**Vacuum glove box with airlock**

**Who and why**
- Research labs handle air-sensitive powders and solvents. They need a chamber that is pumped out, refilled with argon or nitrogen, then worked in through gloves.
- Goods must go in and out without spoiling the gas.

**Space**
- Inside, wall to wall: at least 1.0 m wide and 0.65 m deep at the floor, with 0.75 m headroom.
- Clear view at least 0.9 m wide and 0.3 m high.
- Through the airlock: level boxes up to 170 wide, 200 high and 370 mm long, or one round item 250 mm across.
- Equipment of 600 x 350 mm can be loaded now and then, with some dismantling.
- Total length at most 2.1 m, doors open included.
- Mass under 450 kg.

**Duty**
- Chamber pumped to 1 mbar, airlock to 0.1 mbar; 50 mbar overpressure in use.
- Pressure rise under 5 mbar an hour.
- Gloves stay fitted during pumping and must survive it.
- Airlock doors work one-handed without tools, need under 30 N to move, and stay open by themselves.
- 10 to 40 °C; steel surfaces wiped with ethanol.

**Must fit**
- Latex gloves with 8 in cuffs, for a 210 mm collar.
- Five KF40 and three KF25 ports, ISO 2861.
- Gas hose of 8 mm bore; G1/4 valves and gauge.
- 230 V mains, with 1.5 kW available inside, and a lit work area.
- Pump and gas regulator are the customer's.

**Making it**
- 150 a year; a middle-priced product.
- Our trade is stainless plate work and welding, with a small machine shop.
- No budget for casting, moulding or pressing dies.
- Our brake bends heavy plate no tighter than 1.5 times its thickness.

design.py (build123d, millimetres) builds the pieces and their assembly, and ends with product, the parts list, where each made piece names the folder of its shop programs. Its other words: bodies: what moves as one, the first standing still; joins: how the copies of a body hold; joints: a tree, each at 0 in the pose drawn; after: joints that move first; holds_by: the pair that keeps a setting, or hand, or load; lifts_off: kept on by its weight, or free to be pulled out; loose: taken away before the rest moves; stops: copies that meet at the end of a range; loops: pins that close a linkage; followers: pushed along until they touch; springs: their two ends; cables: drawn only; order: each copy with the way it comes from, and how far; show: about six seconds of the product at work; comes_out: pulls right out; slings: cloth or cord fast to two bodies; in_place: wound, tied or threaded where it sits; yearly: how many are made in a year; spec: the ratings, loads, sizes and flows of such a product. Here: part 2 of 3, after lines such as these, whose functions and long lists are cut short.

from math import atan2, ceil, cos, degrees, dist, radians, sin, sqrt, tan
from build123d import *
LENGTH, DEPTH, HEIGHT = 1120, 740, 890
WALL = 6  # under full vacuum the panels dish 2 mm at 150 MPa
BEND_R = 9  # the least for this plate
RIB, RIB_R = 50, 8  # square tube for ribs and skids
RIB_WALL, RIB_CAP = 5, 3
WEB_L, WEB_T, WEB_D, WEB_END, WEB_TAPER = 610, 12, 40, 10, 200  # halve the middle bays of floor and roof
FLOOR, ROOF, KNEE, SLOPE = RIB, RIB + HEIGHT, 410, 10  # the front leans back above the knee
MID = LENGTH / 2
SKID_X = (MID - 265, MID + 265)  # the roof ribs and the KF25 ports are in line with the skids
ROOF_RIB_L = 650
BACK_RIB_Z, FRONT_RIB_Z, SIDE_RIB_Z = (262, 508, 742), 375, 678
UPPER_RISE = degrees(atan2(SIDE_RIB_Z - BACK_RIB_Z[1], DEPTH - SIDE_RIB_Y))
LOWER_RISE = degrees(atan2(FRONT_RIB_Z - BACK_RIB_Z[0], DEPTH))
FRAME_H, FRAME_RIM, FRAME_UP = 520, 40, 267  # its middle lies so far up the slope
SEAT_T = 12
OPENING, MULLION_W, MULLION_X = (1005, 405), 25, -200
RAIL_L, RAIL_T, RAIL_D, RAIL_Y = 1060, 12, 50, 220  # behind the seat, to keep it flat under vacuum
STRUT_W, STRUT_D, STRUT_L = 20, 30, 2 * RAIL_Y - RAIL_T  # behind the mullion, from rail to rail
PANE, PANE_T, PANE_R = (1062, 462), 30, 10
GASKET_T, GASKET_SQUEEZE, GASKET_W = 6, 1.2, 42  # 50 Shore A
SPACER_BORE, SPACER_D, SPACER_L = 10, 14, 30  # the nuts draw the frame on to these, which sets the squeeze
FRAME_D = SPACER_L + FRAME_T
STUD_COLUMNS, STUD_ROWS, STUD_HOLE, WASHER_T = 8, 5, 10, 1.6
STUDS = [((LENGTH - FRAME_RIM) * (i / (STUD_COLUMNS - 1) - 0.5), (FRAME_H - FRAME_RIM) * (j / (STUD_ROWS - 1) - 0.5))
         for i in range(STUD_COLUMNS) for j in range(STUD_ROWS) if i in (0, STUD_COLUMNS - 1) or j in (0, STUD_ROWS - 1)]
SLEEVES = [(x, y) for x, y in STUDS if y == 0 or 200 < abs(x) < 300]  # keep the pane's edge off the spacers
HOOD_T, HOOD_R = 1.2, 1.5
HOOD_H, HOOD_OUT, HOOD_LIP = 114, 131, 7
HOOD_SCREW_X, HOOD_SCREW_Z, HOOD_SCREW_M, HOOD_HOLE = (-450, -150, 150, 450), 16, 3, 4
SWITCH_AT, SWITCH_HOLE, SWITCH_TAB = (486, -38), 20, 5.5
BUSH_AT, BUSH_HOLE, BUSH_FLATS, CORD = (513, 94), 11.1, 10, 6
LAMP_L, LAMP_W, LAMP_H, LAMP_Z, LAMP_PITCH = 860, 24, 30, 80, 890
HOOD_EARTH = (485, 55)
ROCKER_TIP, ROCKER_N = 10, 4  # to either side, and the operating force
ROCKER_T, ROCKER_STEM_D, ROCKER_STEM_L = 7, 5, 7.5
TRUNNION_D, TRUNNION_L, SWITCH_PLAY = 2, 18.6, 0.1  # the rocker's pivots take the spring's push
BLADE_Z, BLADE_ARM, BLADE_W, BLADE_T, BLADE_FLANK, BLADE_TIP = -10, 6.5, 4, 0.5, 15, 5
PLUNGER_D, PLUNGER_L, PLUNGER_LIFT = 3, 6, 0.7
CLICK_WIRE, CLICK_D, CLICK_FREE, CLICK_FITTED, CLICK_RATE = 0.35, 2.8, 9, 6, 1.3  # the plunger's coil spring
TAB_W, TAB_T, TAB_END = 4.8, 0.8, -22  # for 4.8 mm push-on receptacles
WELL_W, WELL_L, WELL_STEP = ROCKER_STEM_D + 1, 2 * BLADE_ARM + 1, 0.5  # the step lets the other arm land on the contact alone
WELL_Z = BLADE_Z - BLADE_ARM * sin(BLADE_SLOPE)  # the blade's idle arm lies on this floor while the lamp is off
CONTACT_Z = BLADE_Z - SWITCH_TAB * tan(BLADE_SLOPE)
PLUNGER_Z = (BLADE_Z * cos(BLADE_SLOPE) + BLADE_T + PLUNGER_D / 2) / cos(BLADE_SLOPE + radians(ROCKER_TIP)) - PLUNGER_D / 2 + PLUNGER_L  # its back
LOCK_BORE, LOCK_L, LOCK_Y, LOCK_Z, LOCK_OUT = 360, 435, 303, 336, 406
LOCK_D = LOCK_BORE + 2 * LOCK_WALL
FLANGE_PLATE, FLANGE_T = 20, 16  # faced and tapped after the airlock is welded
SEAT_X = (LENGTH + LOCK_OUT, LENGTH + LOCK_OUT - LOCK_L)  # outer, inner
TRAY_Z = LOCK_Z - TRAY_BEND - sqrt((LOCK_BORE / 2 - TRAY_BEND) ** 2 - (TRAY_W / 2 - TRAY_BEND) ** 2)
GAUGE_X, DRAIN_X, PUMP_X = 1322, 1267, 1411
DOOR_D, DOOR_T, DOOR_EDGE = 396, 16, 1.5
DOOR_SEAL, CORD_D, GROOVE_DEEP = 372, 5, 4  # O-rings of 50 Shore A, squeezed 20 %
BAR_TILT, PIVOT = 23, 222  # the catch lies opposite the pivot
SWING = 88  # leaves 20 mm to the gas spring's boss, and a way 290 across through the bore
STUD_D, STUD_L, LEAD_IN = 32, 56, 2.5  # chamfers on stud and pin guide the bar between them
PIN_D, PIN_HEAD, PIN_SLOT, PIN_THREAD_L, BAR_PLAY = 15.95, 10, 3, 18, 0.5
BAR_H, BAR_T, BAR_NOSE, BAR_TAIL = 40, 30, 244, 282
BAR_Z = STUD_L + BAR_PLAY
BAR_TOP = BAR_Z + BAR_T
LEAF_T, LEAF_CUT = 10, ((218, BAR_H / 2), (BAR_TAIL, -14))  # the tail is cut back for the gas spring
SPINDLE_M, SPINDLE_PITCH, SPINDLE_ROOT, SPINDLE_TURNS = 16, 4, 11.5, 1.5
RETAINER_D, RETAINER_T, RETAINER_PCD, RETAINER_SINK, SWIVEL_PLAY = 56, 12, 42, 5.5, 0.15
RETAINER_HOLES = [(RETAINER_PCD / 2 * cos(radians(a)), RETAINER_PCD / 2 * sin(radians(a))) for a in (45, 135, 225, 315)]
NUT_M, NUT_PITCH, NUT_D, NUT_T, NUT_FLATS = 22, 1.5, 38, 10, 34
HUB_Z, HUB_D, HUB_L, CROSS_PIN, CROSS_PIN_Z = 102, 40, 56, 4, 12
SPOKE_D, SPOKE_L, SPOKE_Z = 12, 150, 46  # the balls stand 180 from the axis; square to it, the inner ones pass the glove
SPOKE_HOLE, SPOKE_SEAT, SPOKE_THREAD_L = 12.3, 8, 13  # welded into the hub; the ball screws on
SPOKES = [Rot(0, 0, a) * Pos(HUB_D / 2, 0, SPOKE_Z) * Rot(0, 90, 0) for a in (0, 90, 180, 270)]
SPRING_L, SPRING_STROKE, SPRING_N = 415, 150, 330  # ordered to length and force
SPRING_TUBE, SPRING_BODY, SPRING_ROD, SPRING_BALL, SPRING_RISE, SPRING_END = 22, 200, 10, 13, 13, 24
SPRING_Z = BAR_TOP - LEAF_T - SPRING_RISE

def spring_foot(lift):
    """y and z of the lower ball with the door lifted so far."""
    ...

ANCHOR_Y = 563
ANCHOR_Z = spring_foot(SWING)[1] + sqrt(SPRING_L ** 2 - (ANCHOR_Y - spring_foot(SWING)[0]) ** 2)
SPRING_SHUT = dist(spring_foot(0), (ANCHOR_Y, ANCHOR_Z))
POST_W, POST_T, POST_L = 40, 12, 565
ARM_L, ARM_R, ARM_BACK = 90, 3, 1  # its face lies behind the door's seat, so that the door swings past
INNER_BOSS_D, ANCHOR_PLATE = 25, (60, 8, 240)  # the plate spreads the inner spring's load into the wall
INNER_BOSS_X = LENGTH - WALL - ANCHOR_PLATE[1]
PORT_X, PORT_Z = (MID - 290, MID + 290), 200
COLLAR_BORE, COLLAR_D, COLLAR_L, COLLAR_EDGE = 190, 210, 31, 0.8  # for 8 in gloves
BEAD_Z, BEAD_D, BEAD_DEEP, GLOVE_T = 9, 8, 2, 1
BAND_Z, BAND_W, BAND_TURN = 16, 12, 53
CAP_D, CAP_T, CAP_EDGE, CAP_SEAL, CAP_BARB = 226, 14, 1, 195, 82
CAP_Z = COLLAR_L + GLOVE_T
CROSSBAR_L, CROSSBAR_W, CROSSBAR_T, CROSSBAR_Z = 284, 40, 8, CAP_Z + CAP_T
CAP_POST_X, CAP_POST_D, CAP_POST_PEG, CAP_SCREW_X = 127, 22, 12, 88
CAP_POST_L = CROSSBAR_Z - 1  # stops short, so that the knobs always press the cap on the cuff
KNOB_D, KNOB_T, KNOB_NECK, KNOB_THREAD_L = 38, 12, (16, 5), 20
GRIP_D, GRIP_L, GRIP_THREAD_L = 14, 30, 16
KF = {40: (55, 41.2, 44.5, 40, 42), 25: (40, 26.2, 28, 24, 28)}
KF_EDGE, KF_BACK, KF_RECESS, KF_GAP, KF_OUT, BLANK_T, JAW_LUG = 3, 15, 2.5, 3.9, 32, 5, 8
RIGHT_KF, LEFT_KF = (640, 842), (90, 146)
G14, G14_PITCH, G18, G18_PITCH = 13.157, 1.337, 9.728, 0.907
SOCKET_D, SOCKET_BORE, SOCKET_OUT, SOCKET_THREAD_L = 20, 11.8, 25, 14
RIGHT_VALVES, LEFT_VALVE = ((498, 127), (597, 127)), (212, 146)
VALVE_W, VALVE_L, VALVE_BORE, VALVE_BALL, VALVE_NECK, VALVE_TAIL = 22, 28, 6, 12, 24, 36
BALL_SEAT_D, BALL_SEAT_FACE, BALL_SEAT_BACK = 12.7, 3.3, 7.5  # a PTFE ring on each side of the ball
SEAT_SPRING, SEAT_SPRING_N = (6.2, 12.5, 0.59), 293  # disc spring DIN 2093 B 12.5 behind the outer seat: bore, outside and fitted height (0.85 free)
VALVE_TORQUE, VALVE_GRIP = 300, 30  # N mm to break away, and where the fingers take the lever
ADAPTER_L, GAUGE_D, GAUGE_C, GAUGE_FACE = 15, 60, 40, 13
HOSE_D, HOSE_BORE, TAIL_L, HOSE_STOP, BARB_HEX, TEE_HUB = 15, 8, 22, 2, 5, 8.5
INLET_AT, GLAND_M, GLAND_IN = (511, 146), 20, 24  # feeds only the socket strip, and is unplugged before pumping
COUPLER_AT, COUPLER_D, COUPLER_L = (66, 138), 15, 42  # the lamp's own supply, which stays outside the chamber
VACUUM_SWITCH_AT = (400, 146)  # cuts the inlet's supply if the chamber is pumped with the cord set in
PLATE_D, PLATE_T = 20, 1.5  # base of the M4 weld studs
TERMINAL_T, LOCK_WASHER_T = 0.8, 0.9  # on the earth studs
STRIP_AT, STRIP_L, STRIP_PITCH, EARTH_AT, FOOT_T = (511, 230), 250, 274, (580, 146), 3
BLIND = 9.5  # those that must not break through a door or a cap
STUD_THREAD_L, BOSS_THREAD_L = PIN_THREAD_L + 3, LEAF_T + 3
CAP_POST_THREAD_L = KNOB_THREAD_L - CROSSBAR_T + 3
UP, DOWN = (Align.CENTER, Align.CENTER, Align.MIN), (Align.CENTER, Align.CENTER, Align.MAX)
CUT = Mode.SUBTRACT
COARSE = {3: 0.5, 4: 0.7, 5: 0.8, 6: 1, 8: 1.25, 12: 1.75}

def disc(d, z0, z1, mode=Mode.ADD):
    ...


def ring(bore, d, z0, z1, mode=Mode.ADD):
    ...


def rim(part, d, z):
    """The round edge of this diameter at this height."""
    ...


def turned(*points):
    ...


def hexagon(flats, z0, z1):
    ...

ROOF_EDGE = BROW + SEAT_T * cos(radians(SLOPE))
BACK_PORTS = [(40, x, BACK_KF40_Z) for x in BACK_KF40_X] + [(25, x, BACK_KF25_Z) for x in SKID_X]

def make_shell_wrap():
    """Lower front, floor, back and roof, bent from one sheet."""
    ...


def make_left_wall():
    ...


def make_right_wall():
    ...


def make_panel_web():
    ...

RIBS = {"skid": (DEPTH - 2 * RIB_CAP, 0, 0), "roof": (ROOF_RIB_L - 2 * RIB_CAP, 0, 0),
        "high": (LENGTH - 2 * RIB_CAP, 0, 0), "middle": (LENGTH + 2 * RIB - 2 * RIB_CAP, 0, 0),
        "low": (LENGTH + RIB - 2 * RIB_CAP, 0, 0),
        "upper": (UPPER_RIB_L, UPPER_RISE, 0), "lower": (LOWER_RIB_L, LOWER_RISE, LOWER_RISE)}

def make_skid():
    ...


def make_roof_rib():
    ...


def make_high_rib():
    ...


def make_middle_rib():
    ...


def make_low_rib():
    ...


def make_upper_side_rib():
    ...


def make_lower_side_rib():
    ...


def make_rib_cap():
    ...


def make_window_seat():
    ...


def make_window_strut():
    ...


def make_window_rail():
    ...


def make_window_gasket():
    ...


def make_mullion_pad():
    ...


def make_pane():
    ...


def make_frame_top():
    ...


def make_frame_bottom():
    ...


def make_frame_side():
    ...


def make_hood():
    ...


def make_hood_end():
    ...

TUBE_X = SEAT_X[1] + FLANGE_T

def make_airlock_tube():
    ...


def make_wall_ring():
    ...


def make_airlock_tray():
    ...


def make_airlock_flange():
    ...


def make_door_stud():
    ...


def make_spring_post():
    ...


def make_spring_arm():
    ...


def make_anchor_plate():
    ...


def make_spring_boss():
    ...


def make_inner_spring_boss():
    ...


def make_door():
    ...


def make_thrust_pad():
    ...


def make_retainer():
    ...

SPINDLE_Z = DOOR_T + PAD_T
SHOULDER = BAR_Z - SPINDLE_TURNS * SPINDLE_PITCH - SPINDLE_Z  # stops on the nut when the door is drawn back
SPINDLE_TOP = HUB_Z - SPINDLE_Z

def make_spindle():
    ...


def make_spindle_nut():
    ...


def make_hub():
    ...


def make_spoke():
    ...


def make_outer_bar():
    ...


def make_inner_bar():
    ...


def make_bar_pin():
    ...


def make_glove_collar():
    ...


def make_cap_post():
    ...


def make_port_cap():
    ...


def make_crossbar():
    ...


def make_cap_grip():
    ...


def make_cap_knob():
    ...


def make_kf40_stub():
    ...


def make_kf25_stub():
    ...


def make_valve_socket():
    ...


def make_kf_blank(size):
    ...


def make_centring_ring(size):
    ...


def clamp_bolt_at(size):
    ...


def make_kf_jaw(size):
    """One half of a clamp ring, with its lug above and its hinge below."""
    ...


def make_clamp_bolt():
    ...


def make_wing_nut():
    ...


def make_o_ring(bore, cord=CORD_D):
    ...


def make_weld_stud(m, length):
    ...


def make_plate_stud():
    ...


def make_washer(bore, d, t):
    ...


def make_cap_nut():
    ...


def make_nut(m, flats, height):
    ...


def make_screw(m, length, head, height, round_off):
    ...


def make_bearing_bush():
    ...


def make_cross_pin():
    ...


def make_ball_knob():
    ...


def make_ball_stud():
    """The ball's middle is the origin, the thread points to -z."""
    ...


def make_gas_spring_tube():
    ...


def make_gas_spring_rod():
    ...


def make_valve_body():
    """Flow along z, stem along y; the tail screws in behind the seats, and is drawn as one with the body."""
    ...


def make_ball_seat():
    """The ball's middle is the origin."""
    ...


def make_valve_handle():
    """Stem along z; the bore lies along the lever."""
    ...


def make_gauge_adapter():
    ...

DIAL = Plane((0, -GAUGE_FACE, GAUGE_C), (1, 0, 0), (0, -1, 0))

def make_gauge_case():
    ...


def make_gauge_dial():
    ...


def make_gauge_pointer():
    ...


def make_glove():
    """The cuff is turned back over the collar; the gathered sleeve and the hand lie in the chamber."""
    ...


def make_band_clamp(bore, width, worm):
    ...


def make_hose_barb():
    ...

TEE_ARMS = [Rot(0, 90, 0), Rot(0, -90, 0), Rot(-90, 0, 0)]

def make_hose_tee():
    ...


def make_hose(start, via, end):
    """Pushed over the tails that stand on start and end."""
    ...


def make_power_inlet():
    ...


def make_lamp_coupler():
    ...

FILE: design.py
def make_vacuum_switch():
    """The plug from the cord set's contactor goes on its end."""
    with BuildPart() as switch:
        disc(G14, -10, 0)
        add(hexagon(24, 0, 12))
        disc(30, 12, 52)
        chamfer(rim(switch, 30, 52), 1)
        disc(COUPLER_D, 52, 62)
        disc(COUPLER_D - 3, 54, 62, CUT)
        with PolarLocations(3.2, 3):
            disc(2, 54, 61)
        disc(3, -10, 6, CUT)  # ends at the diaphragm
    return switch.part


def feet(pitch):
    with BuildPart() as strap:
        with BuildSketch():
            SlotCenterToCenter(pitch, 16)
            with Locations((pitch / 2, 0), (-pitch / 2, 0)):
                Circle(2.25, mode=CUT)
        extrude(amount=FOOT_T)
    return strap.part


def make_socket_strip():
    with BuildPart() as strip:
        Box(STRIP_L, 52, 40, align=UP)
        fillet(strip.edges().filter_by(Axis.Z), 8)
        with Locations((0, 0, 40)), GridLocations(52, 0, 4, 1):
            Cylinder(19.5, 17, align=DOWN, mode=CUT)
        add(feet(STRIP_PITCH))
    return strip.part


def make_lamp():
    with BuildPart() as lamp:
        Box(LAMP_L, LAMP_W, LAMP_H, align=UP)
        fillet(lamp.edges().filter_by(Axis.X).group_by(Axis.Z)[-1], 10)
        add(feet(LAMP_PITCH))
    return lamp.part


def make_ring_terminal():
    with BuildPart() as terminal:
        disc(8.5, 0, TERMINAL_T)
        Box(9, 3.4, TERMINAL_T, align=(Align.MIN, Align.CENTER, Align.MIN))
        Hole(4.3 / 2)
        with Locations(Location((0, 0, 2.2), (0, 90, 0))):
            disc(4, 7, 18)
    return terminal.part


def make_switch_body():
    with BuildPart() as pocket:
        Sphere(8.5)
        with BuildSketch(Plane.YZ):  # two slopes, on which the rocker stops
            for tip, mode in ((ROCKER_TIP, Mode.ADD), (-ROCKER_TIP, Mode.INTERSECT)):
                with Locations(Rot(0, 0, tip) * Pos(0, -ROCKER_T / 2)):
                    Rectangle(SWITCH_HOLE, ROCKER_T, align=(Align.CENTER, Align.MAX), mode=mode)
        extrude(amount=SWITCH_HOLE, both=True, mode=CUT)
    with BuildPart() as body:
        disc(23, 0, 2)
        fillet(rim(body, 23, 2), 1)
        disc(SWITCH_HOLE - 0.3, -14, 0)
        with BuildSketch(Plane.XZ):
            Polygon((-9, -13), (9, -13), (10.6, -HOOD_T - 0.1), (-10.6, -HOOD_T - 0.1), align=None)
        extrude(amount=2.5, both=True)  # sprung wings
        add(pocket.part, mode=CUT)
        Cylinder((TRUNNION_D + SWITCH_PLAY) / 2, TRUNNION_L + SWITCH_PLAY, rotation=(0, 90, 0), mode=CUT)
        Box(WELL_W, WELL_L, -WELL_Z, align=DOWN, mode=CUT)
        Box(WELL_W, WELL_L / 2, WELL_STEP - WELL_Z, align=(Align.CENTER, Align.MAX, Align.MAX), mode=CUT)
        with Locations((0, 0), (0, -SWITCH_TAB)):
            Box(TAB_W, TAB_T, -TAB_END, align=DOWN, mode=CUT)
    return body.part


def make_switch_rocker():
    with BuildPart() as rocker:
        Sphere(8.3)
        Box(20, 20, ROCKER_T, mode=Mode.INTERSECT)
        disc(ROCKER_STEM_D, -ROCKER_STEM_L, 0)
        Cylinder(TRUNNION_D / 2, TRUNNION_L, rotation=(0, 90, 0))
        disc(PLUNGER_D + SWITCH_PLAY, -ROCKER_STEM_L, PLUNGER_Z + CLICK_FITTED, CUT)
    return rocker.part


def make_switch_plunger():
    with BuildPart() as plunger:
        disc(PLUNGER_D, PLUNGER_D / 2 - PLUNGER_L, 0)
        with Locations((0, 0, PLUNGER_D / 2 - PLUNGER_L)):
            Sphere(PLUNGER_D / 2)
    return plunger.part


def make_switch_spring():
    with BuildPart() as spring:
        ring(CLICK_D - 2 * CLICK_WIRE, CLICK_D, 0, CLICK_FITTED)
    return spring.part


def make_switch_blade():
    """A see-saw; the crease under its ridge sits on the middle terminal."""
    y, z = BLADE_ARM * cos(radians(BLADE_FLANK)), -BLADE_ARM * sin(radians(BLADE_FLANK))
    rise = BLADE_T / cos(radians(BLADE_FLANK))
    with BuildPart() as blade:
        with BuildSketch(Plane.YZ):
            Polygon((0, 0), (y, z), (y, z + rise), (0, rise), align=None)
            mirror(about=Plane.YZ)
        extrude(amount=BLADE_W / 2, both=True)
    return blade.part


def make_switch_terminal(top):
    with BuildPart() as terminal:
        with BuildSketch(Plane.YZ):
            Polygon((0, TAB_END), (TAB_T / 2, TAB_END), (TAB_T / 2, top - TAB_T / 2), (0, top), align=None)
            mirror(about=Plane.YZ)
        extrude(amount=TAB_W / 2, both=True)
    return terminal.part


def make_cord_bush():
    with BuildPart() as bush:
        add(turned((0, 0), (0, -9), (4.6, -9), (6, -HOOD_T - 0.1), (BUSH_HOLE / 2 - 0.1, -HOOD_T - 0.1), (BUSH_HOLE / 2 - 0.1, 0)))
        Box(20, BUSH_FLATS - 0.2, 20, mode=Mode.INTERSECT)
        disc(14, 0, 6)
        Hole(CORD / 2)
    return bush.part


# Places

def on(origin, out, x):
    return Plane(origin, x, out).location


def left(y, z):
    return on((0, y, z), (-1, 0, 0), (0, -1, 0))


def right(y, z):
    return on((LENGTH, y, z), (1, 0, 0), (0, 1, 0))


def under(x):
    return on((x, LOCK_Y, LOCK_Z - LOCK_D / 2), (0, 0, -1), (1, 0, 0))


def up(z):
    return Pos(0, 0, z)


def at(place, *point):
    return [round(v, 3) for v in (place * Pos(*point)).position]


def way(place, *direction):
    return [round(v, 5) for v in (place * Pos(*(direction or (0, 0, 1)))).position - place.position]


FLIP = Rot(180, 0, 0)
WINDOW = Pos(MID, 0, KNEE) * Rot(90 - SLOPE, 0, 0) * Pos(0, FRAME_UP)
HOOD = WINDOW * Pos(0, FRAME_H / 2)
HOOD_TOP = HOOD * Rot(-90, 0, 0)  # z out of the top, -y toward the front
HOOD_INSIDE = HOOD * Rot(90, 0, 0)  # z down from the top, y toward the front
SWITCH = HOOD * Pos(*SWITCH_AT, HOOD_OUT)
ROCKER_OFF = SWITCH * Rot(ROCKER_TIP, 0, 0)
CORD_BUSH = HOOD_TOP * Pos(BUSH_AT[0], -BUSH_AT[1], HOOD_T)
LAMP = HOOD_INSIDE * Pos(0, LAMP_Z, PLATE_T)
INLET = left(*INLET_AT)
COUPLER = on((*COUPLER_AT, ROOF + COUPLER_D / 2), (1, 0, 0), (0, 1, 0))
STRIP = on((WALL + PLATE_T, *STRIP_AT), (1, 0, 0), (0, 1, 0))
EARTHS = [on((WALL + PLATE_T, *EARTH_AT), (1, 0, 0), (0, -1, 0)), HOOD_INSIDE * Pos(*HOOD_EARTH, PLATE_T)]
FEET = [p * Pos(s * pitch / 2, 0) for p, pitch in ((STRIP, STRIP_PITCH), (LAMP, LAMP_PITCH)) for s in (-1, 1)]
WEBS = [Pos(MID + WEB_T / 2, y, z) * Rot(0, 0, 90) * Rot(-90, 0, 0) for y, z in ((DEPTH / 2, FLOOR), ((ROOF_EDGE + DEPTH - WALL - BEND_R) / 2, ROOF - WALL))]
FRAME = [WINDOW * Rot(0, 0, turn) * Pos(0, size / 2, FRAME_D) * FLIP for turn, size in ((0, FRAME_H), (180, FRAME_H), (90, LENGTH), (270, LENGTH))]
TRAY = Pos(sum(SEAT_X) / 2, LOCK_Y, TRAY_Z)

RIB_PLACES = {
    "skid": [Pos(x, RIB_CAP, RIB / 2) * Rot(0, 0, 90) for x in SKID_X],
    "roof": [Pos(x, DEPTH - ROOF_RIB_L + RIB_CAP, ROOF + RIB / 2) * Rot(0, 0, 90) * Rot(90, 0, 0) for x in SKID_X],
    "high": [Pos(RIB_CAP, DEPTH + RIB / 2, BACK_RIB_Z[2])],
    "middle": [Pos(RIB_CAP - RIB, DEPTH + RIB / 2, BACK_RIB_Z[1])],
    "low": [Pos(RIB_CAP - RIB, DEPTH + RIB / 2, BACK_RIB_Z[0]), Pos(RIB_CAP - RIB, -RIB / 2, FRONT_RIB_Z)],
    "upper": [Pos(x, DEPTH, BACK_RIB_Z[1]) * Rot(0, 0, -90) * Rot(0, -UPPER_RISE, 0) for x in (-RIB / 2, LENGTH + RIB / 2)],
    "lower": [Pos(-RIB / 2, DEPTH, BACK_RIB_Z[0]) * Rot(0, 0, -90) * Rot(0, -LOWER_RISE, 0)]}
RIB_NAMES = {"skid": "Skid", "roof": "Roof rib", "high": "High rib", "middle": "Middle rib", "low": "Low rib",
             "upper": "Upper side rib", "lower": "Lower side rib"}
RIB_CAPS = [(f"{RIB_NAMES[kind]}-{i}", place * end) for kind, places in RIB_PLACES.items() for i, place in enumerate(places, 1)
            for end, mitre in ((Rot(0, -90, 0), RIBS[kind][1]), (Pos(RIBS[kind][0], 0) * Rot(0, 90, 0), RIBS[kind][2])) if not mitre]

HANDS = (1, -1)  # outer door, inner door
DOORS = [on((x, LOCK_Y, LOCK_Z), (hand, 0, 0), (0, cos(radians(BAR_TILT)), sin(radians(BAR_TILT)))) for x, hand in zip(SEAT_X, HANDS)]
DOOR_STUDS = [door * Pos(x, 0) for door in DOORS for x in (PIVOT, -PIVOT)]
HUBS = [door * up(HUB_Z) for door in DOORS]
SPRING_X = [x + hand * SPRING_Z for x, hand in zip(SEAT_X, HANDS)]
SPRING_FEET = [Vector(x, *spring_foot(0)) for x in SPRING_X]
SPRING_HEADS = [Vector(x, ANCHOR_Y, ANCHOR_Z) for x in SPRING_X]
SPRING_WAY = (SPRING_HEADS[0] - SPRING_FEET[0]).normalized()
POST_X, POST_Y, POST_TOP = SEAT_X[0] - FLANGE_T, LOCK_Y + LOCK_D / 2, ANCHOR_Z + POST_W / 2

PORTS = [on((x, 0, PORT_Z), (0, -1, 0), (1, 0, 0)) for x in PORT_X]
CAP_POSTS = [port * Pos(x, 0) for port in PORTS for x in (-CAP_POST_X, CAP_POST_X)]
BARBS = [port * Pos(0, -CAP_BARB, CROSSBAR_Z) for port in PORTS]
BACK = [(size, on((x, DEPTH, z), (0, 1, 0), (-1, 0, 0))) for size, x, z in BACK_PORTS]
KF_PORTS = {40: [p * up(KF_OUT) for p in [p for size, p in BACK if size == 40] + [right(*RIGHT_KF), left(*LEFT_KF)]],
            25: [p * up(KF_OUT) for p in [p for size, p in BACK if size == 25] + [under(PUMP_X) * Rot(0, 0, -20)]]}
CLAMP_BOLTS = {size: [p * up(KF_GAP / 2) * clamp_bolt_at(size) for p in KF_PORTS[size]] for size in KF}
SOCKETS = [left(*LEFT_VALVE), *[right(*p) for p in RIGHT_VALVES], under(DRAIN_X), Pos(GAUGE_X, LOCK_Y, LOCK_Z + LOCK_D / 2), left(*VACUUM_SWITCH_AT)]
VALVES = [socket * up(SOCKET_OUT) for socket in SOCKETS[:4]]  # equalizing, gas in, gas out, airlock
VALVE_HANDS = (-1, 1, 1, -1)
HANDLES = [valve * up(VALVE_L / 2) * Rot(-90, 0, 0) * Rot(0, 0, 90 - 90 * hand) for valve, hand in zip(VALVES, VALVE_HANDS)]
GAUGE = SOCKETS[4] * up(SOCKET_OUT + ADAPTER_L)
VACUUM_SWITCH = SOCKETS[5] * up(SOCKET_OUT)
TEE = Pos(512, -170, 9.5) * Rot(0, 0, 16) * Rot(25, 0, 0)
TAILS = [TEE * arm * up(TEE_HUB) for arm in TEE_ARMS] + [barb * up(BARB_HEX) for barb in BARBS[::-1]] + [VALVES[0] * up(VALVE_TAIL)]
HOSE_RUNS = [[(645, -140, 13), (790, -130, 80)],
             [(385, -205, 18), (305, -200, 65), (276, -140, 110)],
             [(504, -95, 58), (436, -106, 120), (329, -135, 150), (180, -130, 120), (10, -110, 38), (-100, -35, 25), (-145, 90, 100), (-130, 190, 142)]]

if __name__ == "__main__":
    rib_cap, window_stud, washer, cap_nut = make_rib_cap(), make_weld_stud(8, 45), make_washer(8.4, 16, WASHER_T), make_cap_nut()
    skid, roof_rib, low_rib, upper_side_rib, hood_end = make_skid(), make_roof_rib(), make_low_rib(), make_upper_side_rib(), make_hood_end()
    flange, door_stud, door, pad, retainer = make_airlock_flange(), make_door_stud(), make_door(), make_thrust_pad(), make_retainer()
    spindle, spindle_nut, hub, spoke, bar_pin = make_spindle(), make_spindle_nut(), make_hub(), make_spoke(), make_bar_pin()
    door_seal, bush, cross_pin, ball = make_o_ring(DOOR_SEAL), make_bearing_bush(), make_cross_pin(), make_ball_knob()
    ball_stud, spring_tube, spring_rod = make_ball_stud(), make_gas_spring_tube(), make_gas_spring_rod()
    collar, cap_post, port_cap, crossbar, grip, knob = make_glove_collar(), make_cap_post(), make_port_cap(), make_crossbar(), make_cap_grip(), make_cap_knob()
    glove, band, cap_seal, barb = make_glove(), make_band_clamp(COLLAR_D + 1.6 * GLOVE_T, BAND_W, 9), make_o_ring(CAP_SEAL), make_hose_barb()
    stub40, stub25, socket, valve, handle = make_kf40_stub(), make_kf25_stub(), make_valve_socket(), make_valve_body(), make_valve_handle()
    clamp_bolt, wing_nut, window_rail, web, frame_side = make_clamp_bolt(), make_wing_nut(), make_window_rail(), make_panel_web(), make_frame_side()
    spacer, sleeve = make_washer(SPACER_BORE, SPACER_D, SPACER_L), make_washer(SPACER_D, LENGTH - FRAME_RIM - PANE[0], SPACER_L - GASKET_T - 1)
    blank, centre, kf_seal, jaw = [{size: make(size) for size in KF} for make in (make_kf_blank, make_centring_ring, lambda size: make_o_ring(KF[size][4]), make_kf_jaw)]
    retainer_screw, cap_screw, hood_screw = make_screw(5, 14, 8.5, 5, 0.5), make_screw(5, 16, 9.5, 2.75, 2.3), make_screw(HOOD_SCREW_M, 6, 5.7, 1.65, 1.3)
    small_stud, small_nut, terminal, lock_washer = make_plate_stud(), make_nut(4, 7, 3.2), make_ring_terminal(), make_washer(4.1, 7.6, LOCK_WASHER_T)
    clip, half_ring = make_band_clamp(HOSE_D - 0.4, 9, 5), make_wall_ring()
    ball_seat, seat_spring = make_ball_seat(), make_washer(*SEAT_SPRING)  # the disc spring is drawn flat, at its fitted height
    assembly = Compound(children=[
        Location() * make_shell_wrap(),  # Shell wrap-1
        Plane.YZ.location * make_left_wall(),  # Left wall-1
        Plane.YZ.offset(LENGTH - WALL).location * make_right_wall(),  # Right wall-1
        WINDOW * up(-SEAT_T) * make_window_seat(),  # Window seat-1
        WINDOW * Pos(MULLION_X, 0, -SEAT_T - STRUT_D / 2) * make_window_strut(),  # Window strut-1
        *[WINDOW * Pos(0, y - RAIL_T / 2, -SEAT_T) * Rot(-90, 0, 0) * window_rail for y in (-RAIL_Y, RAIL_Y)],  # Window rail
        *[p * web for p in WEBS],  # Panel web
        *[p * skid for p in RIB_PLACES["skid"]],  # Skid
        *[p * roof_rib for p in RIB_PLACES["roof"]],  # Roof rib
        RIB_PLACES["high"][0] * make_high_rib(),  # High rib-1
        RIB_PLACES["middle"][0] * make_middle_rib(),  # Middle rib-1
        *[p * low_rib for p in RIB_PLACES["low"]],  # Low rib
        *[p * upper_side_rib for p in RIB_PLACES["upper"]],  # Upper side rib
        RIB_PLACES["lower"][0] * make_lower_side_rib(),  # Lower side rib-1
        *[p * rib_cap for _, p in RIB_CAPS],  # Rib cap
        *[WINDOW * Pos(*p) * window_stud for p in STUDS],  # Window stud
        WINDOW * make_window_gasket(),  # Window gasket-1
        WINDOW * Pos(MULLION_X, 0) * make_mullion_pad(),  # Mullion pad-1
        *[WINDOW * Pos(*p) * spacer for p in STUDS],  # Stud spacer
        *[WINDOW * Pos(*p, GASKET_T) * sleeve for p in SLEEVES],  # Stud sleeve
        WINDOW * up(GASKET_T - GASKET_SQUEEZE) * make_pane(),  # Window pane-1
        FRAME[0] * make_frame_top(),  # Frame top-1
        FRAME[1] * make_frame_bottom(),  # Frame bottom-1
        *[p * frame_side for p in FRAME[2:]],  # Frame side
        *[WINDOW * Pos(*p, FRAME_D) * washer for p in STUDS],  # Washer
        *[WINDOW * Pos(*p, FRAME_D + WASHER_T) * cap_nut for p in STUDS],  # Cap nut
        HOOD * make_hood(),  # Lamp hood-1
        *[HOOD * Plane.YZ.offset(x).location * hood_end for x in (-MID, MID - HOOD_T)],  # Hood end
        *[HOOD_TOP * Pos(x, -HOOD_SCREW_Z, HOOD_T) * hood_screw for x in HOOD_SCREW_X],  # Hood screw
        LAMP * make_lamp(),  # Lamp-1
        SWITCH * make_switch_body(),  # Switch body-1
        ROCKER_OFF * make_switch_rocker(),  # Switch rocker-1
        ROCKER_OFF * up(PLUNGER_Z) * make_switch_plunger(),  # Switch plunger-1
        ROCKER_OFF * up(PLUNGER_Z) * make_switch_spring(),  # Switch spring-1
        SWITCH * up(BLADE_Z) * Rot(-BLADE_TIP, 0, 0) * make_switch_blade(),  # Switch blade-1
        SWITCH * make_switch_terminal(BLADE_Z),  # Switch terminal-1
        SWITCH * Pos(0, -SWITCH_TAB) * make_switch_terminal(CONTACT_Z),  # Switch contact-1
        CORD_BUSH * make_cord_bush(),  # Cord bush-1
        Pos(TUBE_X, LOCK_Y, LOCK_Z) * make_airlock_tube(),  # Airlock tube-1
        *[right(LOCK_Y, LOCK_Z) * Rot(0, 0, turn) * half_ring for turn in (90, 270)],  # Wall ring
        TRAY * make_airlock_tray(),  # Airlock tray-1
        *[p * up(-FLANGE_T) * flange for p in DOORS],  # Airlock flange
        *[p * door_stud for p in DOOR_STUDS],  # Door stud
        Pos(POST_X - POST_W / 2, POST_Y + POST_T / 2, POST_TOP) * make_spring_post(),  # Spring post-1
        Pos(SEAT_X[0] - ARM_BACK - POST_W / 2, POST_Y + POST_T, ANCHOR_Z) * make_spring_arm(),  # Spring arm-1
        on((SEAT_X[0] - ARM_BACK, ANCHOR_Y, ANCHOR_Z), (1, 0, 0), (0, 1, 0)) * make_spring_boss(),  # Spring boss-1
        Pos(INNER_BOSS_X + ANCHOR_PLATE[1] / 2, ANCHOR_Y, ANCHOR_Z) * Rot(0, 0, 90) * make_anchor_plate(),  # Anchor plate-1
        on((INNER_BOSS_X, ANCHOR_Y, ANCHOR_Z), (-1, 0, 0), (0, 1, 0)) * make_inner_spring_boss(),  # Inner spring boss-1
        *[p * door for p in DOORS],  # Door
        *[p * up(GROOVE_DEEP - CORD_D / 2) * door_seal for p in DOORS],  # Door O-ring
        *[p * up(DOOR_T) * pad for p in DOORS],  # Thrust pad
        *[p * up(DOOR_T) * retainer for p in DOORS],  # Retainer
        *[p * Pos(*h, DOOR_T + RETAINER_T - RETAINER_SINK) * retainer_screw for p in DOORS for h in RETAINER_HOLES],  # Retainer screw
        *[p * up(SPINDLE_Z) * spindle for p in DOORS],  # Spindle
        *[p * up(BAR_TOP) * spindle_nut for p in DOORS],  # Spindle nut
        *[p * hub for p in HUBS],  # Hub
        *[p * up(CROSS_PIN_Z) * Rot(90, 0, 0) * cross_pin for p in HUBS],  # Cross pin
        *[p * s * spoke for p in HUBS for s in SPOKES],  # Spoke
        *[p * s * up(SPOKE_L) * ball for p in HUBS for s in SPOKES],  # Ball knob
        DOORS[0] * up(BAR_Z) * make_outer_bar(),  # Outer bar-1
        DOORS[1] * up(BAR_Z) * make_inner_bar(),  # Inner bar-1
        *[p * Pos(PIVOT, 0, BAR_Z) * bush for p in DOORS],  # Pivot bush
        *[p * up(STUD_L) * bar_pin for p in DOOR_STUDS],  # Bar pin
        *[on(p, (-hand, 0, 0), (0, 1, 0)) * ball_stud for p, hand in zip(SPRING_FEET, HANDS)],  # Gas spring tube stud
        *[on(p, SPRING_WAY, (hand, 0, 0)) * spring_tube for p, hand in zip(SPRING_FEET, HANDS)],  # Gas spring tube
        *[on(p, -SPRING_WAY, (-hand, 0, 0)) * spring_rod for p, hand in zip(SPRING_HEADS, HANDS)],  # Gas spring rod
        *[on(p, (hand, 0, 0), (0, 1, 0)) * ball_stud for p, hand in zip(SPRING_HEADS, HANDS)],  # Gas spring rod stud
        *[p * collar for p in PORTS],  # Glove collar
        *[p * cap_post for p in CAP_POSTS],  # Cap post
        *[p * glove for p in PORTS],  # Glove
        *[p * Rot(0, 0, BAND_TURN) * up(BAND_Z) * band for p in PORTS],  # Glove band clamp
        *[p * up(CAP_Z) * port_cap for p in PORTS],  # Port cap
        *[p * up(CAP_Z + GROOVE_DEEP - CORD_D / 2) * cap_seal for p in PORTS],  # Cap O-ring
        *[p * up(CROSSBAR_Z) * crossbar for p in PORTS],  # Crossbar
        *[p * up(CROSSBAR_Z + CROSSBAR_T) * grip for p in PORTS],  # Cap grip
        *[p * Pos(x, 0, CROSSBAR_Z + CROSSBAR_T) * cap_screw for p in PORTS for x in (-CAP_SCREW_X, CAP_SCREW_X)],  # Cap screw
        *[p * up(CROSSBAR_Z + CROSSBAR_T) * knob for p in CAP_POSTS],  # Cap knob
        *[p * barb for p in BARBS],  # Hose barb
        TEE * make_hose_tee(),  # Hose tee-1
        make_hose(TAILS[0], HOSE_RUNS[0], TAILS[3]),  # Right hose-1
        make_hose(TAILS[1], HOSE_RUNS[1], TAILS[4]),  # Left hose-1
        make_hose(TAILS[2], HOSE_RUNS[2], TAILS[5]),  # Valve hose-1
        *[p * Rot(0, 0, turn) * up(0.5) * clip for p, turn in zip(TAILS, (180, 0, -90, 90, 90, 90))],  # Hose clip
        *[p * stub40 for p in KF_PORTS[40]],  # KF40 stub
        *[p * up(KF_GAP / 2) * centre[40] for p in KF_PORTS[40]],  # KF40 centring ring
        *[p * up(KF_GAP / 2) * kf_seal[40] for p in KF_PORTS[40]],  # KF40 O-ring
        *[p * up(KF_GAP) * FLIP * blank[40] for p in KF_PORTS[40]],  # KF40 blank
        *[p * up(KF_GAP / 2) * Rot(0, turn, 0) * jaw[40] for turn in (0, 180) for p in KF_PORTS[40]],  # KF40 clamp jaw
        *[p * clamp_bolt for p in CLAMP_BOLTS[40]],  # KF40 clamp bolt
        *[p * wing_nut for p in CLAMP_BOLTS[40]],  # KF40 clamp nut
        *[p * stub25 for p in KF_PORTS[25]],  # KF25 stub
        *[p * up(KF_GAP / 2) * centre[25] for p in KF_PORTS[25]],  # KF25 centring ring
        *[p * up(KF_GAP / 2) * kf_seal[25] for p in KF_PORTS[25]],  # KF25 O-ring
        *[p * up(KF_GAP) * FLIP * blank[25] for p in KF_PORTS[25]],  # KF25 blank
        *[p * up(KF_GAP / 2) * Rot(0, turn, 0) * jaw[25] for turn in (0, 180) for p in KF_PORTS[25]],  # KF25 clamp jaw
        *[p * clamp_bolt for p in CLAMP_BOLTS[25]],  # KF25 clamp bolt
        *[p * wing_nut for p in CLAMP_BOLTS[25]],  # KF25 clamp nut
        *[p * socket for p in SOCKETS],  # Valve socket
        *[p * valve for p in VALVES],  # Valve body
        *[p * up(VALVE_L / 2) * Rot(turn, 0, 0) * ball_seat for p in VALVES for turn in (0, 180)],  # Ball seat
        *[p * up(VALVE_L / 2 + BALL_SEAT_BACK) * seat_spring for p in VALVES],  # Seat disc spring
        *[p * handle for p in HANDLES],  # Valve handle

        GAUGE * up(-ADAPTER_L) * make_gauge_adapter(),  # Gauge adapter-1
        GAUGE * make_gauge_case(),  # Gauge case-1
        GAUGE * DIAL.location * make_gauge_dial(),  # Gauge dial-1
        GAUGE * DIAL.location * up(0.7) * Rot(0, 0, 27) * make_gauge_pointer(),  # Gauge pointer-1
        INLET * make_power_inlet(),  # Power inlet-1
        COUPLER * make_lamp_coupler(),  # Lamp coupler-1
        VACUUM_SWITCH * make_vacuum_switch(),  # Vacuum switch-1
        INLET * up(1) * make_o_ring(22, 2.5),  # Wall O-ring-1
        INLET * up(-WALL) * FLIP * make_nut(GLAND_M, 27, 5),  # Wall nut-1
        STRIP * make_socket_strip(),  # Socket strip-1
        *[p * up(-PLATE_T) * small_stud for p in FEET],  # Fixing stud
        *[p * up(FOOT_T) * small_nut for p in FEET],  # Fixing nut
        *[p * up(-PLATE_T) * small_stud for p in EARTHS],  # Earth stud
        *[p * terminal for p in EARTHS],  # Earth terminal
        *[p * up(TERMINAL_T) * lock_washer for p in EARTHS],  # Earth lock washer
        *[p * up(TERMINAL_T + LOCK_WASHER_T) * small_nut for p in EARTHS],  # Earth nut
    ])


STEEL, BRASS, WHITE, BLUE, BRIGHT = "stainless steel 304", "brass C360", "#dedee2 paint", "#2f86dc paint", "stainless steel"
GAS_SPRING = f"gas spring {SPRING_ROD}/{SPRING_TUBE}, stroke {SPRING_STROKE}, length {SPRING_L}, {SPRING_N} N, ball sockets"
VALVE = f"stainless vacuum ball valve G1/4 male to 8 mm hose tail, PTFE seats on a disc spring of {SEAT_SPRING_N} N, T handle, torque {VALVE_TORQUE} N mm"
DIAL_GAUGE = "compound pressure gauge 60, -1 to 1.5 bar, G1/4 below"
KF_CLAMP = "KF{} hinged clamp ring with wing nut"
ROCKER = f"round rocker switch, hole 20, 10 A 250 V, operating force {ROCKER_N} N, plunger on a coil spring, wire {CLICK_WIRE}, free length {CLICK_FREE}, {CLICK_RATE} N/mm"
HOSE = {"bought": "rubber vacuum hose 8 x 15, 70 Shore A", "material": "rubber NBR", "finish": "#e8e2d0 rubber", "flexible": True}


def made(name, material=STEEL, finish=WHITE, **more):
    return {name: {"folder": name.lower().replace(" ", "_"), "material": material, "finish": finish, **more}}


def bought(name, sold_as, material=STEEL, finish=BRIGHT, **more):
    return {name: {"bought": sold_as, "material": material, "finish": finish, **more}}


def thread(male, d, pitch, z0, z1, x=0):
    return {"male": male, "d": d, "pitch": pitch, "from": [x, 0, z0], "to": [x, 0, z1]}


def copies(name, *numbers):
    """copies("Pin", 3) is Pin-1 to Pin-3; copies("Pin", 3, 4) is Pin-3 to Pin-4."""
    return [f"{name}-{i}" for i in range(numbers[0] if len(numbers) > 1 else 1, numbers[-1] + 1)]


def put(names, direction, travel=80):
    return {"put": [names] if isinstance(names, str) else names, "from": list(direction), "travel": travel}


def put_inside(names, place, off):
    """Lifted off its place, carried to the wide part of the window opening and taken out through it."""
    gate = Vector(at(WINDOW, 140, 0, -310)) - (place * up(off)).position
    return {"put": names, "path": [way(place, 0, 0, off), [round(v, 3) for v in gate], way(WINDOW, 0, 0, 700)]}


def door_set(i):
    """The copies of one door, by the body that they move with."""
    return {"bar": [BARS[i - 1], f"Pivot bush-{i}", f"Spindle nut-{i}", f"Gas spring tube stud-{i}"],
            "handle": [f"Spindle-{i}", f"Hub-{i}", f"Cross pin-{i}", *copies("Spoke", 4 * i - 3, 4 * i), *copies("Ball knob", 4 * i - 3, 4 * i)],
            "door": [f"Door-{i}", f"Door O-ring-{i}", f"Thrust pad-{i}", f"Retainer-{i}", *copies("Retainer screw", 4 * i - 3, 4 * i)],
            "spring tube": [f"Gas spring tube-{i}"], "spring rod": [f"Gas spring rod-{i}"]}


def door_joints(i, side):
    place, hand, bar = DOORS[i - 1], HANDS[i - 1], door_set(i)["bar"][0]
    return [{"name": f"{side} lift", "type": "hinge", "on": "frame", "moves": f"{side} bar", "at": at(place, PIVOT, 0, BAR_Z), "axis": [-1, 0, 0],
             "range": [0, SWING], "after": {f"{side} spindle": UNSCREWED}, "holds_by": [f"Gas spring rod-{i}", f"Gas spring tube-{i}"]},
            {"name": f"{side} spindle", "type": "screw", "on": f"{side} bar", "moves": f"{side} handle", "at": at(place, 0, 0, BAR_Z), "axis": [hand, 0, 0],
             "pitch": SPINDLE_PITCH, "range": [0, UNSCREWED]},
            {"name": f"{side} swivel", "type": "hinge", "on": f"{side} handle", "moves": f"{side} door", "at": at(place, 0, 0, DOOR_T), "axis": [hand, 0, 0]},
            {"name": f"{side} spring eye", "type": "hinge", "on": f"{side} bar", "moves": f"{side} spring tube", "at": list(SPRING_FEET[i - 1]), "axis": [1, 0, 0]},  # a ball joint
            {"name": f"{side} spring", "type": "slide", "on": f"{side} spring tube", "moves": f"{side} spring rod", "at": list(SPRING_HEADS[i - 1]),
             "axis": list(SPRING_WAY), "range": [0, SPRING_L - SPRING_SHUT]}]


def door_steps(i):
    place, hub, out, parts = DOORS[i - 1], HUBS[i - 1], way(DOORS[i - 1]), door_set(i)
    back = [-v for v in out]
    spokes = [put(f"{name}-{4 * i - 3 + k}", way(hub * s), 30) for name in ("Spoke", "Ball knob") for k, s in enumerate(SPOKES)]
    return [{"group": f"bar {i}", "steps": [{"put": parts["bar"][:1]}, put(f"Pivot bush-{i}", out), put(f"Spindle nut-{i}", out)]},
            {"group": f"handle {i}", "steps": [{"put": [f"Hub-{i}"]}, *spokes]},
            {"group": f"door {i}", "steps": [{"put": [f"Door-{i}"]}, put(f"Door O-ring-{i}", back), put(f"Thrust pad-{i}", out), put(f"Spindle-{i}", out),
                                             put(f"Retainer-{i}", out, 140), put(copies("Retainer screw", 4 * i - 3, 4 * i), out, 140),
                                             put(f"@bar {i}", out, 160), put(f"@handle {i}", out), put(f"Cross pin-{i}", way(place, 0, 1, 0))]}]


def gas_spring(i):
    return [f"Gas spring {part}-{i}" for part in ("tube stud", "tube", "rod", "rod stud")]


def cap_steps(i):
    out = way(PORTS[i - 1])
    return [put(f"Glove-{i}", out, 420), put(f"Glove band clamp-{i}", out),
            {"group": f"cap {i}", "steps": [{"put": [f"Port cap-{i}"]}, put(f"Cap O-ring-{i}", (0, 1, 0)), put(f"Crossbar-{i}", out),
                                            put([f"Cap grip-{i}", f"Hose barb-{i}", *copies("Cap screw", 2 * i - 1, 2 * i)], out)]},
            put(f"@cap {i}", out), put(copies("Cap knob", 2 * i - 1, 2 * i), out)]


def blank_steps(size, i):
    place = KF_PORTS[size][i - 1]
    near, far = way(place, 1, 0, 0), way(place, -1, 0, 0)
    return [*[put(f"KF{size} {part}-{i}", way(place), 40) for part in ("centring ring", "O-ring", "blank")],
            put(f"KF{size} clamp jaw-{i}", near, 40), put(f"KF{size} clamp jaw-{i + len(KF_PORTS[size])}", far, 40),
            put(f"KF{size} clamp bolt-{i}", far, 40), put(f"KF{size} clamp nut-{i}", near, 20)]


def wire(d, colour, *points):
    return {"d": d, "finish": f"{colour} plastic", "through": [["frame", p, direction] for p, direction in points]}


def end(place, point, direction):
    return at(place, *point), way(place, *direction)


SIDES, BARS = {1: "outer", 2: "inner"}, ("Outer bar-1", "Inner bar-1")
LIFT_CURVES = {"outer": [[0, 6], [30, 2.5], [60, 0], [SWING, -4.5]], "inner": [[0, 10.5], [30, 7.5], [60, 3.5], [SWING, -2.5]]}  # the inner bar is heavier
VALVE_NAMES = ("equalizing valve", "gas valve", "vent valve", "airlock valve")
KF_COPIES = [(f"KF{size} {{}}-{i}", place) for size in KF for i, place in enumerate(KF_PORTS[size], 1)]
KF_WALLS = ["Shell wrap-1"] * 3 + ["Right wall-1", "Left wall-1"] + ["Shell wrap-1"] * 2 + ["Airlock tube-1"]
SOCKET_WALLS = ["Left wall-1", "Right wall-1", "Right wall-1", "Airlock tube-1", "Airlock tube-1", "Left wall-1"]
HOSES = ("Right hose-1", "Left hose-1", "Valve hose-1")
TAIL_OWNERS = ["Hose tee-1"] * 3 + ["Hose barb-2", "Hose barb-1", "Valve body-1"]
RIB_COPIES = [f"{RIB_NAMES[kind]}-{i}" for kind, places in RIB_PLACES.items() for i in range(1, len(places) + 1)]
RIB_WALLS = ["Shell wrap-1"] * 8 + ["Left wall-1", "Right wall-1", "Left wall-1"]
FRAME_COPIES = ["Frame top-1", "Frame bottom-1", "Frame side-1", "Frame side-2"]
FITTINGS = [*[(name.format("stub"), place, wall) for (name, place), wall in zip(KF_COPIES, KF_WALLS)], *zip(copies("Valve socket", 6), SOCKETS, SOCKET_WALLS)]
RIB_WAYS = [(0, 0, -1)] * 2 + [(0, 0, 1)] * 2 + [(0, 1, 0)] * 3 + [(0, -1, 0), (-1, 0, 0), (1, 0, 0), (-1, 0, 0)]
CORD_END = end(CORD_BUSH, (0, 0, -12), (0, 0, -1))
INTO_HOOD = [way(LAMP, 0, 0, 20), way(WINDOW, 0, 0, -150)]
NORMAL, OUTWARD, N_STUDS, UNSCREWED = way(WINDOW), (1, 0, 0), len(STUDS), 360 * SPINDLE_TURNS

# Anaerobic resin: it seals the pipe threads, leaves valves and gauge facing the right way, and locks the threads that a door works on
SEALED = [*zip(copies("Valve body", 4) + ["Gauge adapter-1", "Vacuum switch-1"], copies("Valve socket", 6)), ("Gauge case-1", "Gauge adapter-1"),
          *zip(copies("Hose barb", 2), copies("Port cap", 2))]
LOCKED = [*zip(copies("Spindle nut", 2), BARS), *zip(copies("Bar pin", 4), copies("Door stud", 4)), *zip(copies("Gas spring tube stud", 2), BARS),
          *zip(copies("Gas spring rod stud", 2), ("Spring boss-1", "Inner spring boss-1")), *[(f"Door stud-{i}", f"Airlock flange-{(i + 1) // 2}") for i in range(1, 5)]]

# TIG seams, but for the window studs, which are welded by a stud gun
WELDS = [("Left wall-1", "Shell wrap-1"), ("Right wall-1", "Shell wrap-1"), ("Window seat-1", "Shell wrap-1"), ("Window seat-1", "Left wall-1"),
         ("Window seat-1", "Right wall-1"), *[(name, "Window seat-1") for name in ("Window strut-1", *copies("Window rail", 2))], *zip(RIB_COPIES, RIB_WALLS),
         *[("Window strut-1", rail) for rail in copies("Window rail", 2)],
         ("Upper side rib-1", "Middle rib-1"), ("Upper side rib-2", "Middle rib-1"), ("Lower side rib-1", "Low rib-1"), ("Lower side rib-1", "Low rib-2"),
         *[(f"Rib cap-{i}", owner) for i, (owner, _) in enumerate(RIB_CAPS, 1)], *[(stud, "Window seat-1") for stud in copies("Window stud", N_STUDS)],
         ("Airlock tube-1", "Right wall-1"), ("Wall ring-1", "Wall ring-2"), *[(a, b) for a in copies("Wall ring", 2) for b in ("Right wall-1", "Airlock tube-1")],
         *[(flange, "Airlock tube-1") for flange in copies("Airlock flange", 2)], *[(a, b) for a in FRAME_COPIES[:2] for b in FRAME_COPIES[2:]],
         ("Spring post-1", "Airlock flange-1"), ("Spring arm-1", "Spring post-1"), ("Spring boss-1", "Spring arm-1"),
         ("Anchor plate-1", "Right wall-1"), ("Inner spring boss-1", "Anchor plate-1"), *[(f"Spoke-{i}", f"Hub-{(i + 3) // 4}") for i in range(1, 9)],
         *[(name, "Shell wrap-1") for name in copies("Panel web", 2) + copies("Glove collar", 2) + copies("Cap post", 4)], *[(name, wall) for name, _, wall in FITTINGS],
         *[(name, "Left wall-1") for name in ("Fixing stud-1", "Fixing stud-2", "Earth stud-1")],
         *[(name, "Lamp hood-1") for name in ("Hood end-1", "Hood end-2", "Fixing stud-3", "Fixing stud-4", "Earth stud-2")]]

product = {
    "name": "Vacuum glove box with airlock",
    "yearly": 150,
    "pieces": {
        **made("Shell wrap", inside=BRIGHT), **made("Left wall"), **made("Right wall"),  # the walls' inner faces stay bare
        **made("Window seat", finish=BRIGHT), **made("Window strut", finish=BRIGHT), **made("Window rail", finish=BRIGHT),
        **{k: v for name in RIB_NAMES.values() for k, v in made(name).items()}, **made("Rib cap"), **made("Panel web", finish=BRIGHT),
        **made("Window gasket", "rubber NBR", "black rubber"), **made("Mullion pad", "rubber NBR", "light grey rubber"), **made("Window pane", "acrylic", "clear"),
        **made("Frame top"), **made("Frame bottom"), **made("Frame side"), **made("Airlock tray", finish=BRIGHT),
        **made("Lamp hood", "steel DC01", BLUE), **made("Hood end", "steel DC01", BLUE),
        **made("Airlock tube", inside=BRIGHT), **made("Wall ring"),
        **made("Airlock flange", threads=[thread(False, 12, COARSE[12], 0, FLANGE_T, x) for x in (PIVOT, -PIVOT)]),  # the seal faces and the inner flange stay bare
        **made("Spring post"), **made("Spring arm"), **made("Spring boss"), **made("Anchor plate", finish=BRIGHT), **made("Inner spring boss", finish=BRIGHT),
        **made("Door", "aluminium 6061-T6", "#1f62c0 anodised aluminium"), **made("Thrust pad", "phosphor bronze", "bronze"), **made("Retainer", BRASS, "nickel"),
        **made("Spindle", "stainless steel 420", BRIGHT, threads=[thread(True, SPINDLE_M, SPINDLE_PITCH, SHOULDER, SPINDLE_TOP)]),
        **made("Spindle nut", "phosphor bronze", "nickel", threads=[thread(False, SPINDLE_M, SPINDLE_PITCH, -BAR_T, NUT_T), thread(True, NUT_M, NUT_PITCH, 0, -BAR_T)]),
        **made("Hub", finish=BRIGHT), **made("Spoke", finish=BRIGHT, threads=[thread(True, 8, COARSE[8], SPOKE_L, SPOKE_L + SPOKE_THREAD_L)]),
        **made("Outer bar", "aluminium 7075-T6", "aluminium", threads=[thread(False, NUT_M, NUT_PITCH, 0, BAR_T)]),
        **made("Inner bar", "aluminium 7075-T6", "aluminium", threads=[thread(False, NUT_M, NUT_PITCH, 0, BAR_T)]),
        **made("Bar pin", finish=BRIGHT, threads=[thread(True, 12, COARSE[12], 0, -PIN_THREAD_L)]),
        **made("Door stud", threads=[thread(False, 12, COARSE[12], STUD_L, STUD_L - STUD_THREAD_L), thread(True, 12, COARSE[12], 0, 1 - FLANGE_T)]),  # the inner two stay bare
        **made("Glove collar"), **made("Cap post", threads=[thread(False, 8, COARSE[8], CAP_POST_L, CAP_POST_L - CAP_POST_THREAD_L)]),
        **made("Port cap", "aluminium 6061-T6", threads=[thread(False, 6, COARSE[6], CAP_T, CAP_T - BLIND)]), **made("Crossbar"),
        **made("Cap grip", finish=BRIGHT, threads=[thread(True, 6, COARSE[6], 0, -GRIP_THREAD_L)]),
        **made("Cap knob", BRASS, "nickel", threads=[thread(True, 8, COARSE[8], 0, -KNOB_THREAD_L)]),
        **made("KF40 stub"), **made("KF25 stub"), **made("Valve socket"),
        **bought("Window stud", "stainless weld stud M8 x 45, ISO 13918 PT", threads=[thread(True, 8, COARSE[8], 2, 45)]),
        **bought("Stud spacer", f"stainless spacer sleeve {SPACER_BORE} x {SPACER_D} x {SPACER_L}"),
        **{name: bought(name, "stainless weld stud M4 x 10 on a 20 mm base", threads=[thread(True, 4, COARSE[4], PLATE_T, 10)])[name] for name in ("Fixing stud", "Earth stud")},
        **bought("Washer", "ISO7089 M8"), **bought("Cap nut", "DIN1587 M8"), **bought("Fixing nut", "ISO4032 M4"), **bought("Earth nut", "ISO4032 M4"),
        **bought("Hood screw", "ISO7380 M3x6"), **bought("Cap screw", "ISO7380 M5x16"), **bought("Retainer screw", "ISO4762 M5x14"),
        **bought("Door O-ring", f"ORING {DOOR_SEAL}x{CORD_D}", "silicone", "black rubber"), **bought("Cap O-ring", f"ORING {CAP_SEAL}x{CORD_D}", "silicone", "black rubber"),
        **bought("Stud sleeve", "silicone sleeve 14 x 18", "silicone", "black rubber"), **bought("Wall O-ring", "ORING 22x2.5", "rubber FKM", "black rubber"),
        **bought("Pivot bush", "sintered bronze bush 16 x 22 x 30", "sintered bronze", "bronze"),
        **bought("Cross pin", "slotted spring pin ISO 8752 4 x 36", "stainless spring steel 301"),
        **bought("Ball knob", "ball knob 25 mm, M8, black", "phenolic plastic", "polished black plastic", grams=10, threads=[thread(False, 8, COARSE[8], 0, 14.5)]),
        **{name: bought(name, GAS_SPRING, "zinc steel", "zinc steel", grams=15, threads=[thread(True, 8, COARSE[8], -SPRING_RISE, -SPRING_RISE - LEAF_T)])[name]
           for name in ("Gas spring tube stud", "Gas spring rod stud")},
        **bought("Gas spring tube", GAS_SPRING, "mild steel S235", "black paint", grams=190), **bought("Gas spring rod", GAS_SPRING, "steel C45", "chrome", grams=140),
        **bought("Glove", "latex glove box glove, 8 in cuff, 800 long", "rubber NR", "#e8e2d0 rubber", grams=250),
        **bought("Glove band clamp", "worm-drive hose clamp 200-220 x 12", flexible=True), **bought("Hose clip", "mini hose clamp 14-16"),
        **bought("Hose barb", "stainless hose barb fitting G1/8, hose 8 mm", threads=[thread(True, G18, G18_PITCH, 0, -7)]),
        **bought("Hose tee", "stainless barbed tee, hose 8 mm"), "Right hose": HOSE, "Left hose": HOSE, "Valve hose": HOSE,
        **{k: v for size in KF for k, v in {
            **bought(f"KF{size} centring ring", f"KF{size} centring ring, ISO 2861"), **bought(f"KF{size} blank", f"KF{size} blank flange, ISO 2861"),
            **bought(f"KF{size} O-ring", f"ORING {KF[size][4]}x{CORD_D}", "rubber FKM", "black rubber"),
            **bought(f"KF{size} clamp jaw", KF_CLAMP.format(size), "aluminium", "aluminium"),
            **bought(f"KF{size} clamp bolt", KF_CLAMP.format(size), threads=[thread(True, 5, COARSE[5], -4, 16)]),
            **bought(f"KF{size} clamp nut", KF_CLAMP.format(size), threads=[thread(False, 5, COARSE[5], 0, 6)])}.items()},
        **bought("Valve body", VALVE, "stainless steel 316", grams=120, threads=[thread(True, G14, G14_PITCH, 0, -10)]),
        **bought("Valve handle", VALVE, "PA6", "black plastic", grams=20),
        **bought("Ball seat", VALVE, "PTFE", "white plastic"), **bought("Seat disc spring", VALVE, "stainless spring steel 301"),
        **bought("Gauge adapter", "stainless adapter G1/4 male to G1/4 female", threads=[thread(True, G14, G14_PITCH, 0, -10), thread(False, G14, G14_PITCH, ADAPTER_L, ADAPTER_L - 12)]),
        **bought("Gauge case", DIAL_GAUGE, finish="chrome", grams=115, threads=[thread(True, G14, G14_PITCH, 0, -11)]),
        **bought("Gauge dial", DIAL_GAUGE, "aluminium", "white paint"), **bought("Gauge pointer", DIAL_GAUGE, "aluminium", "black paint"),
        **bought("Lamp", "LED batten lamp 230 V 14 W, class II, with driver", "PC", "white plastic", grams=180),
        **bought("Switch body", ROCKER, "PA6", "black plastic", grams=5), **bought("Switch rocker", ROCKER, "PC", "red plastic", grams=2),
        **bought("Switch plunger", ROCKER, "acetal (POM)", "white plastic"), **bought("Switch spring", ROCKER, "spring steel", "zinc steel"),
        **{k: v for part in ("blade", "terminal", "contact") for k, v in bought(f"Switch {part}", ROCKER, "brass C260", "silver").items()},
        **bought("Cord bush", "snap-in cord grip for 6 mm cord, hole 11.1 x 10", "PA6", "white plastic"),
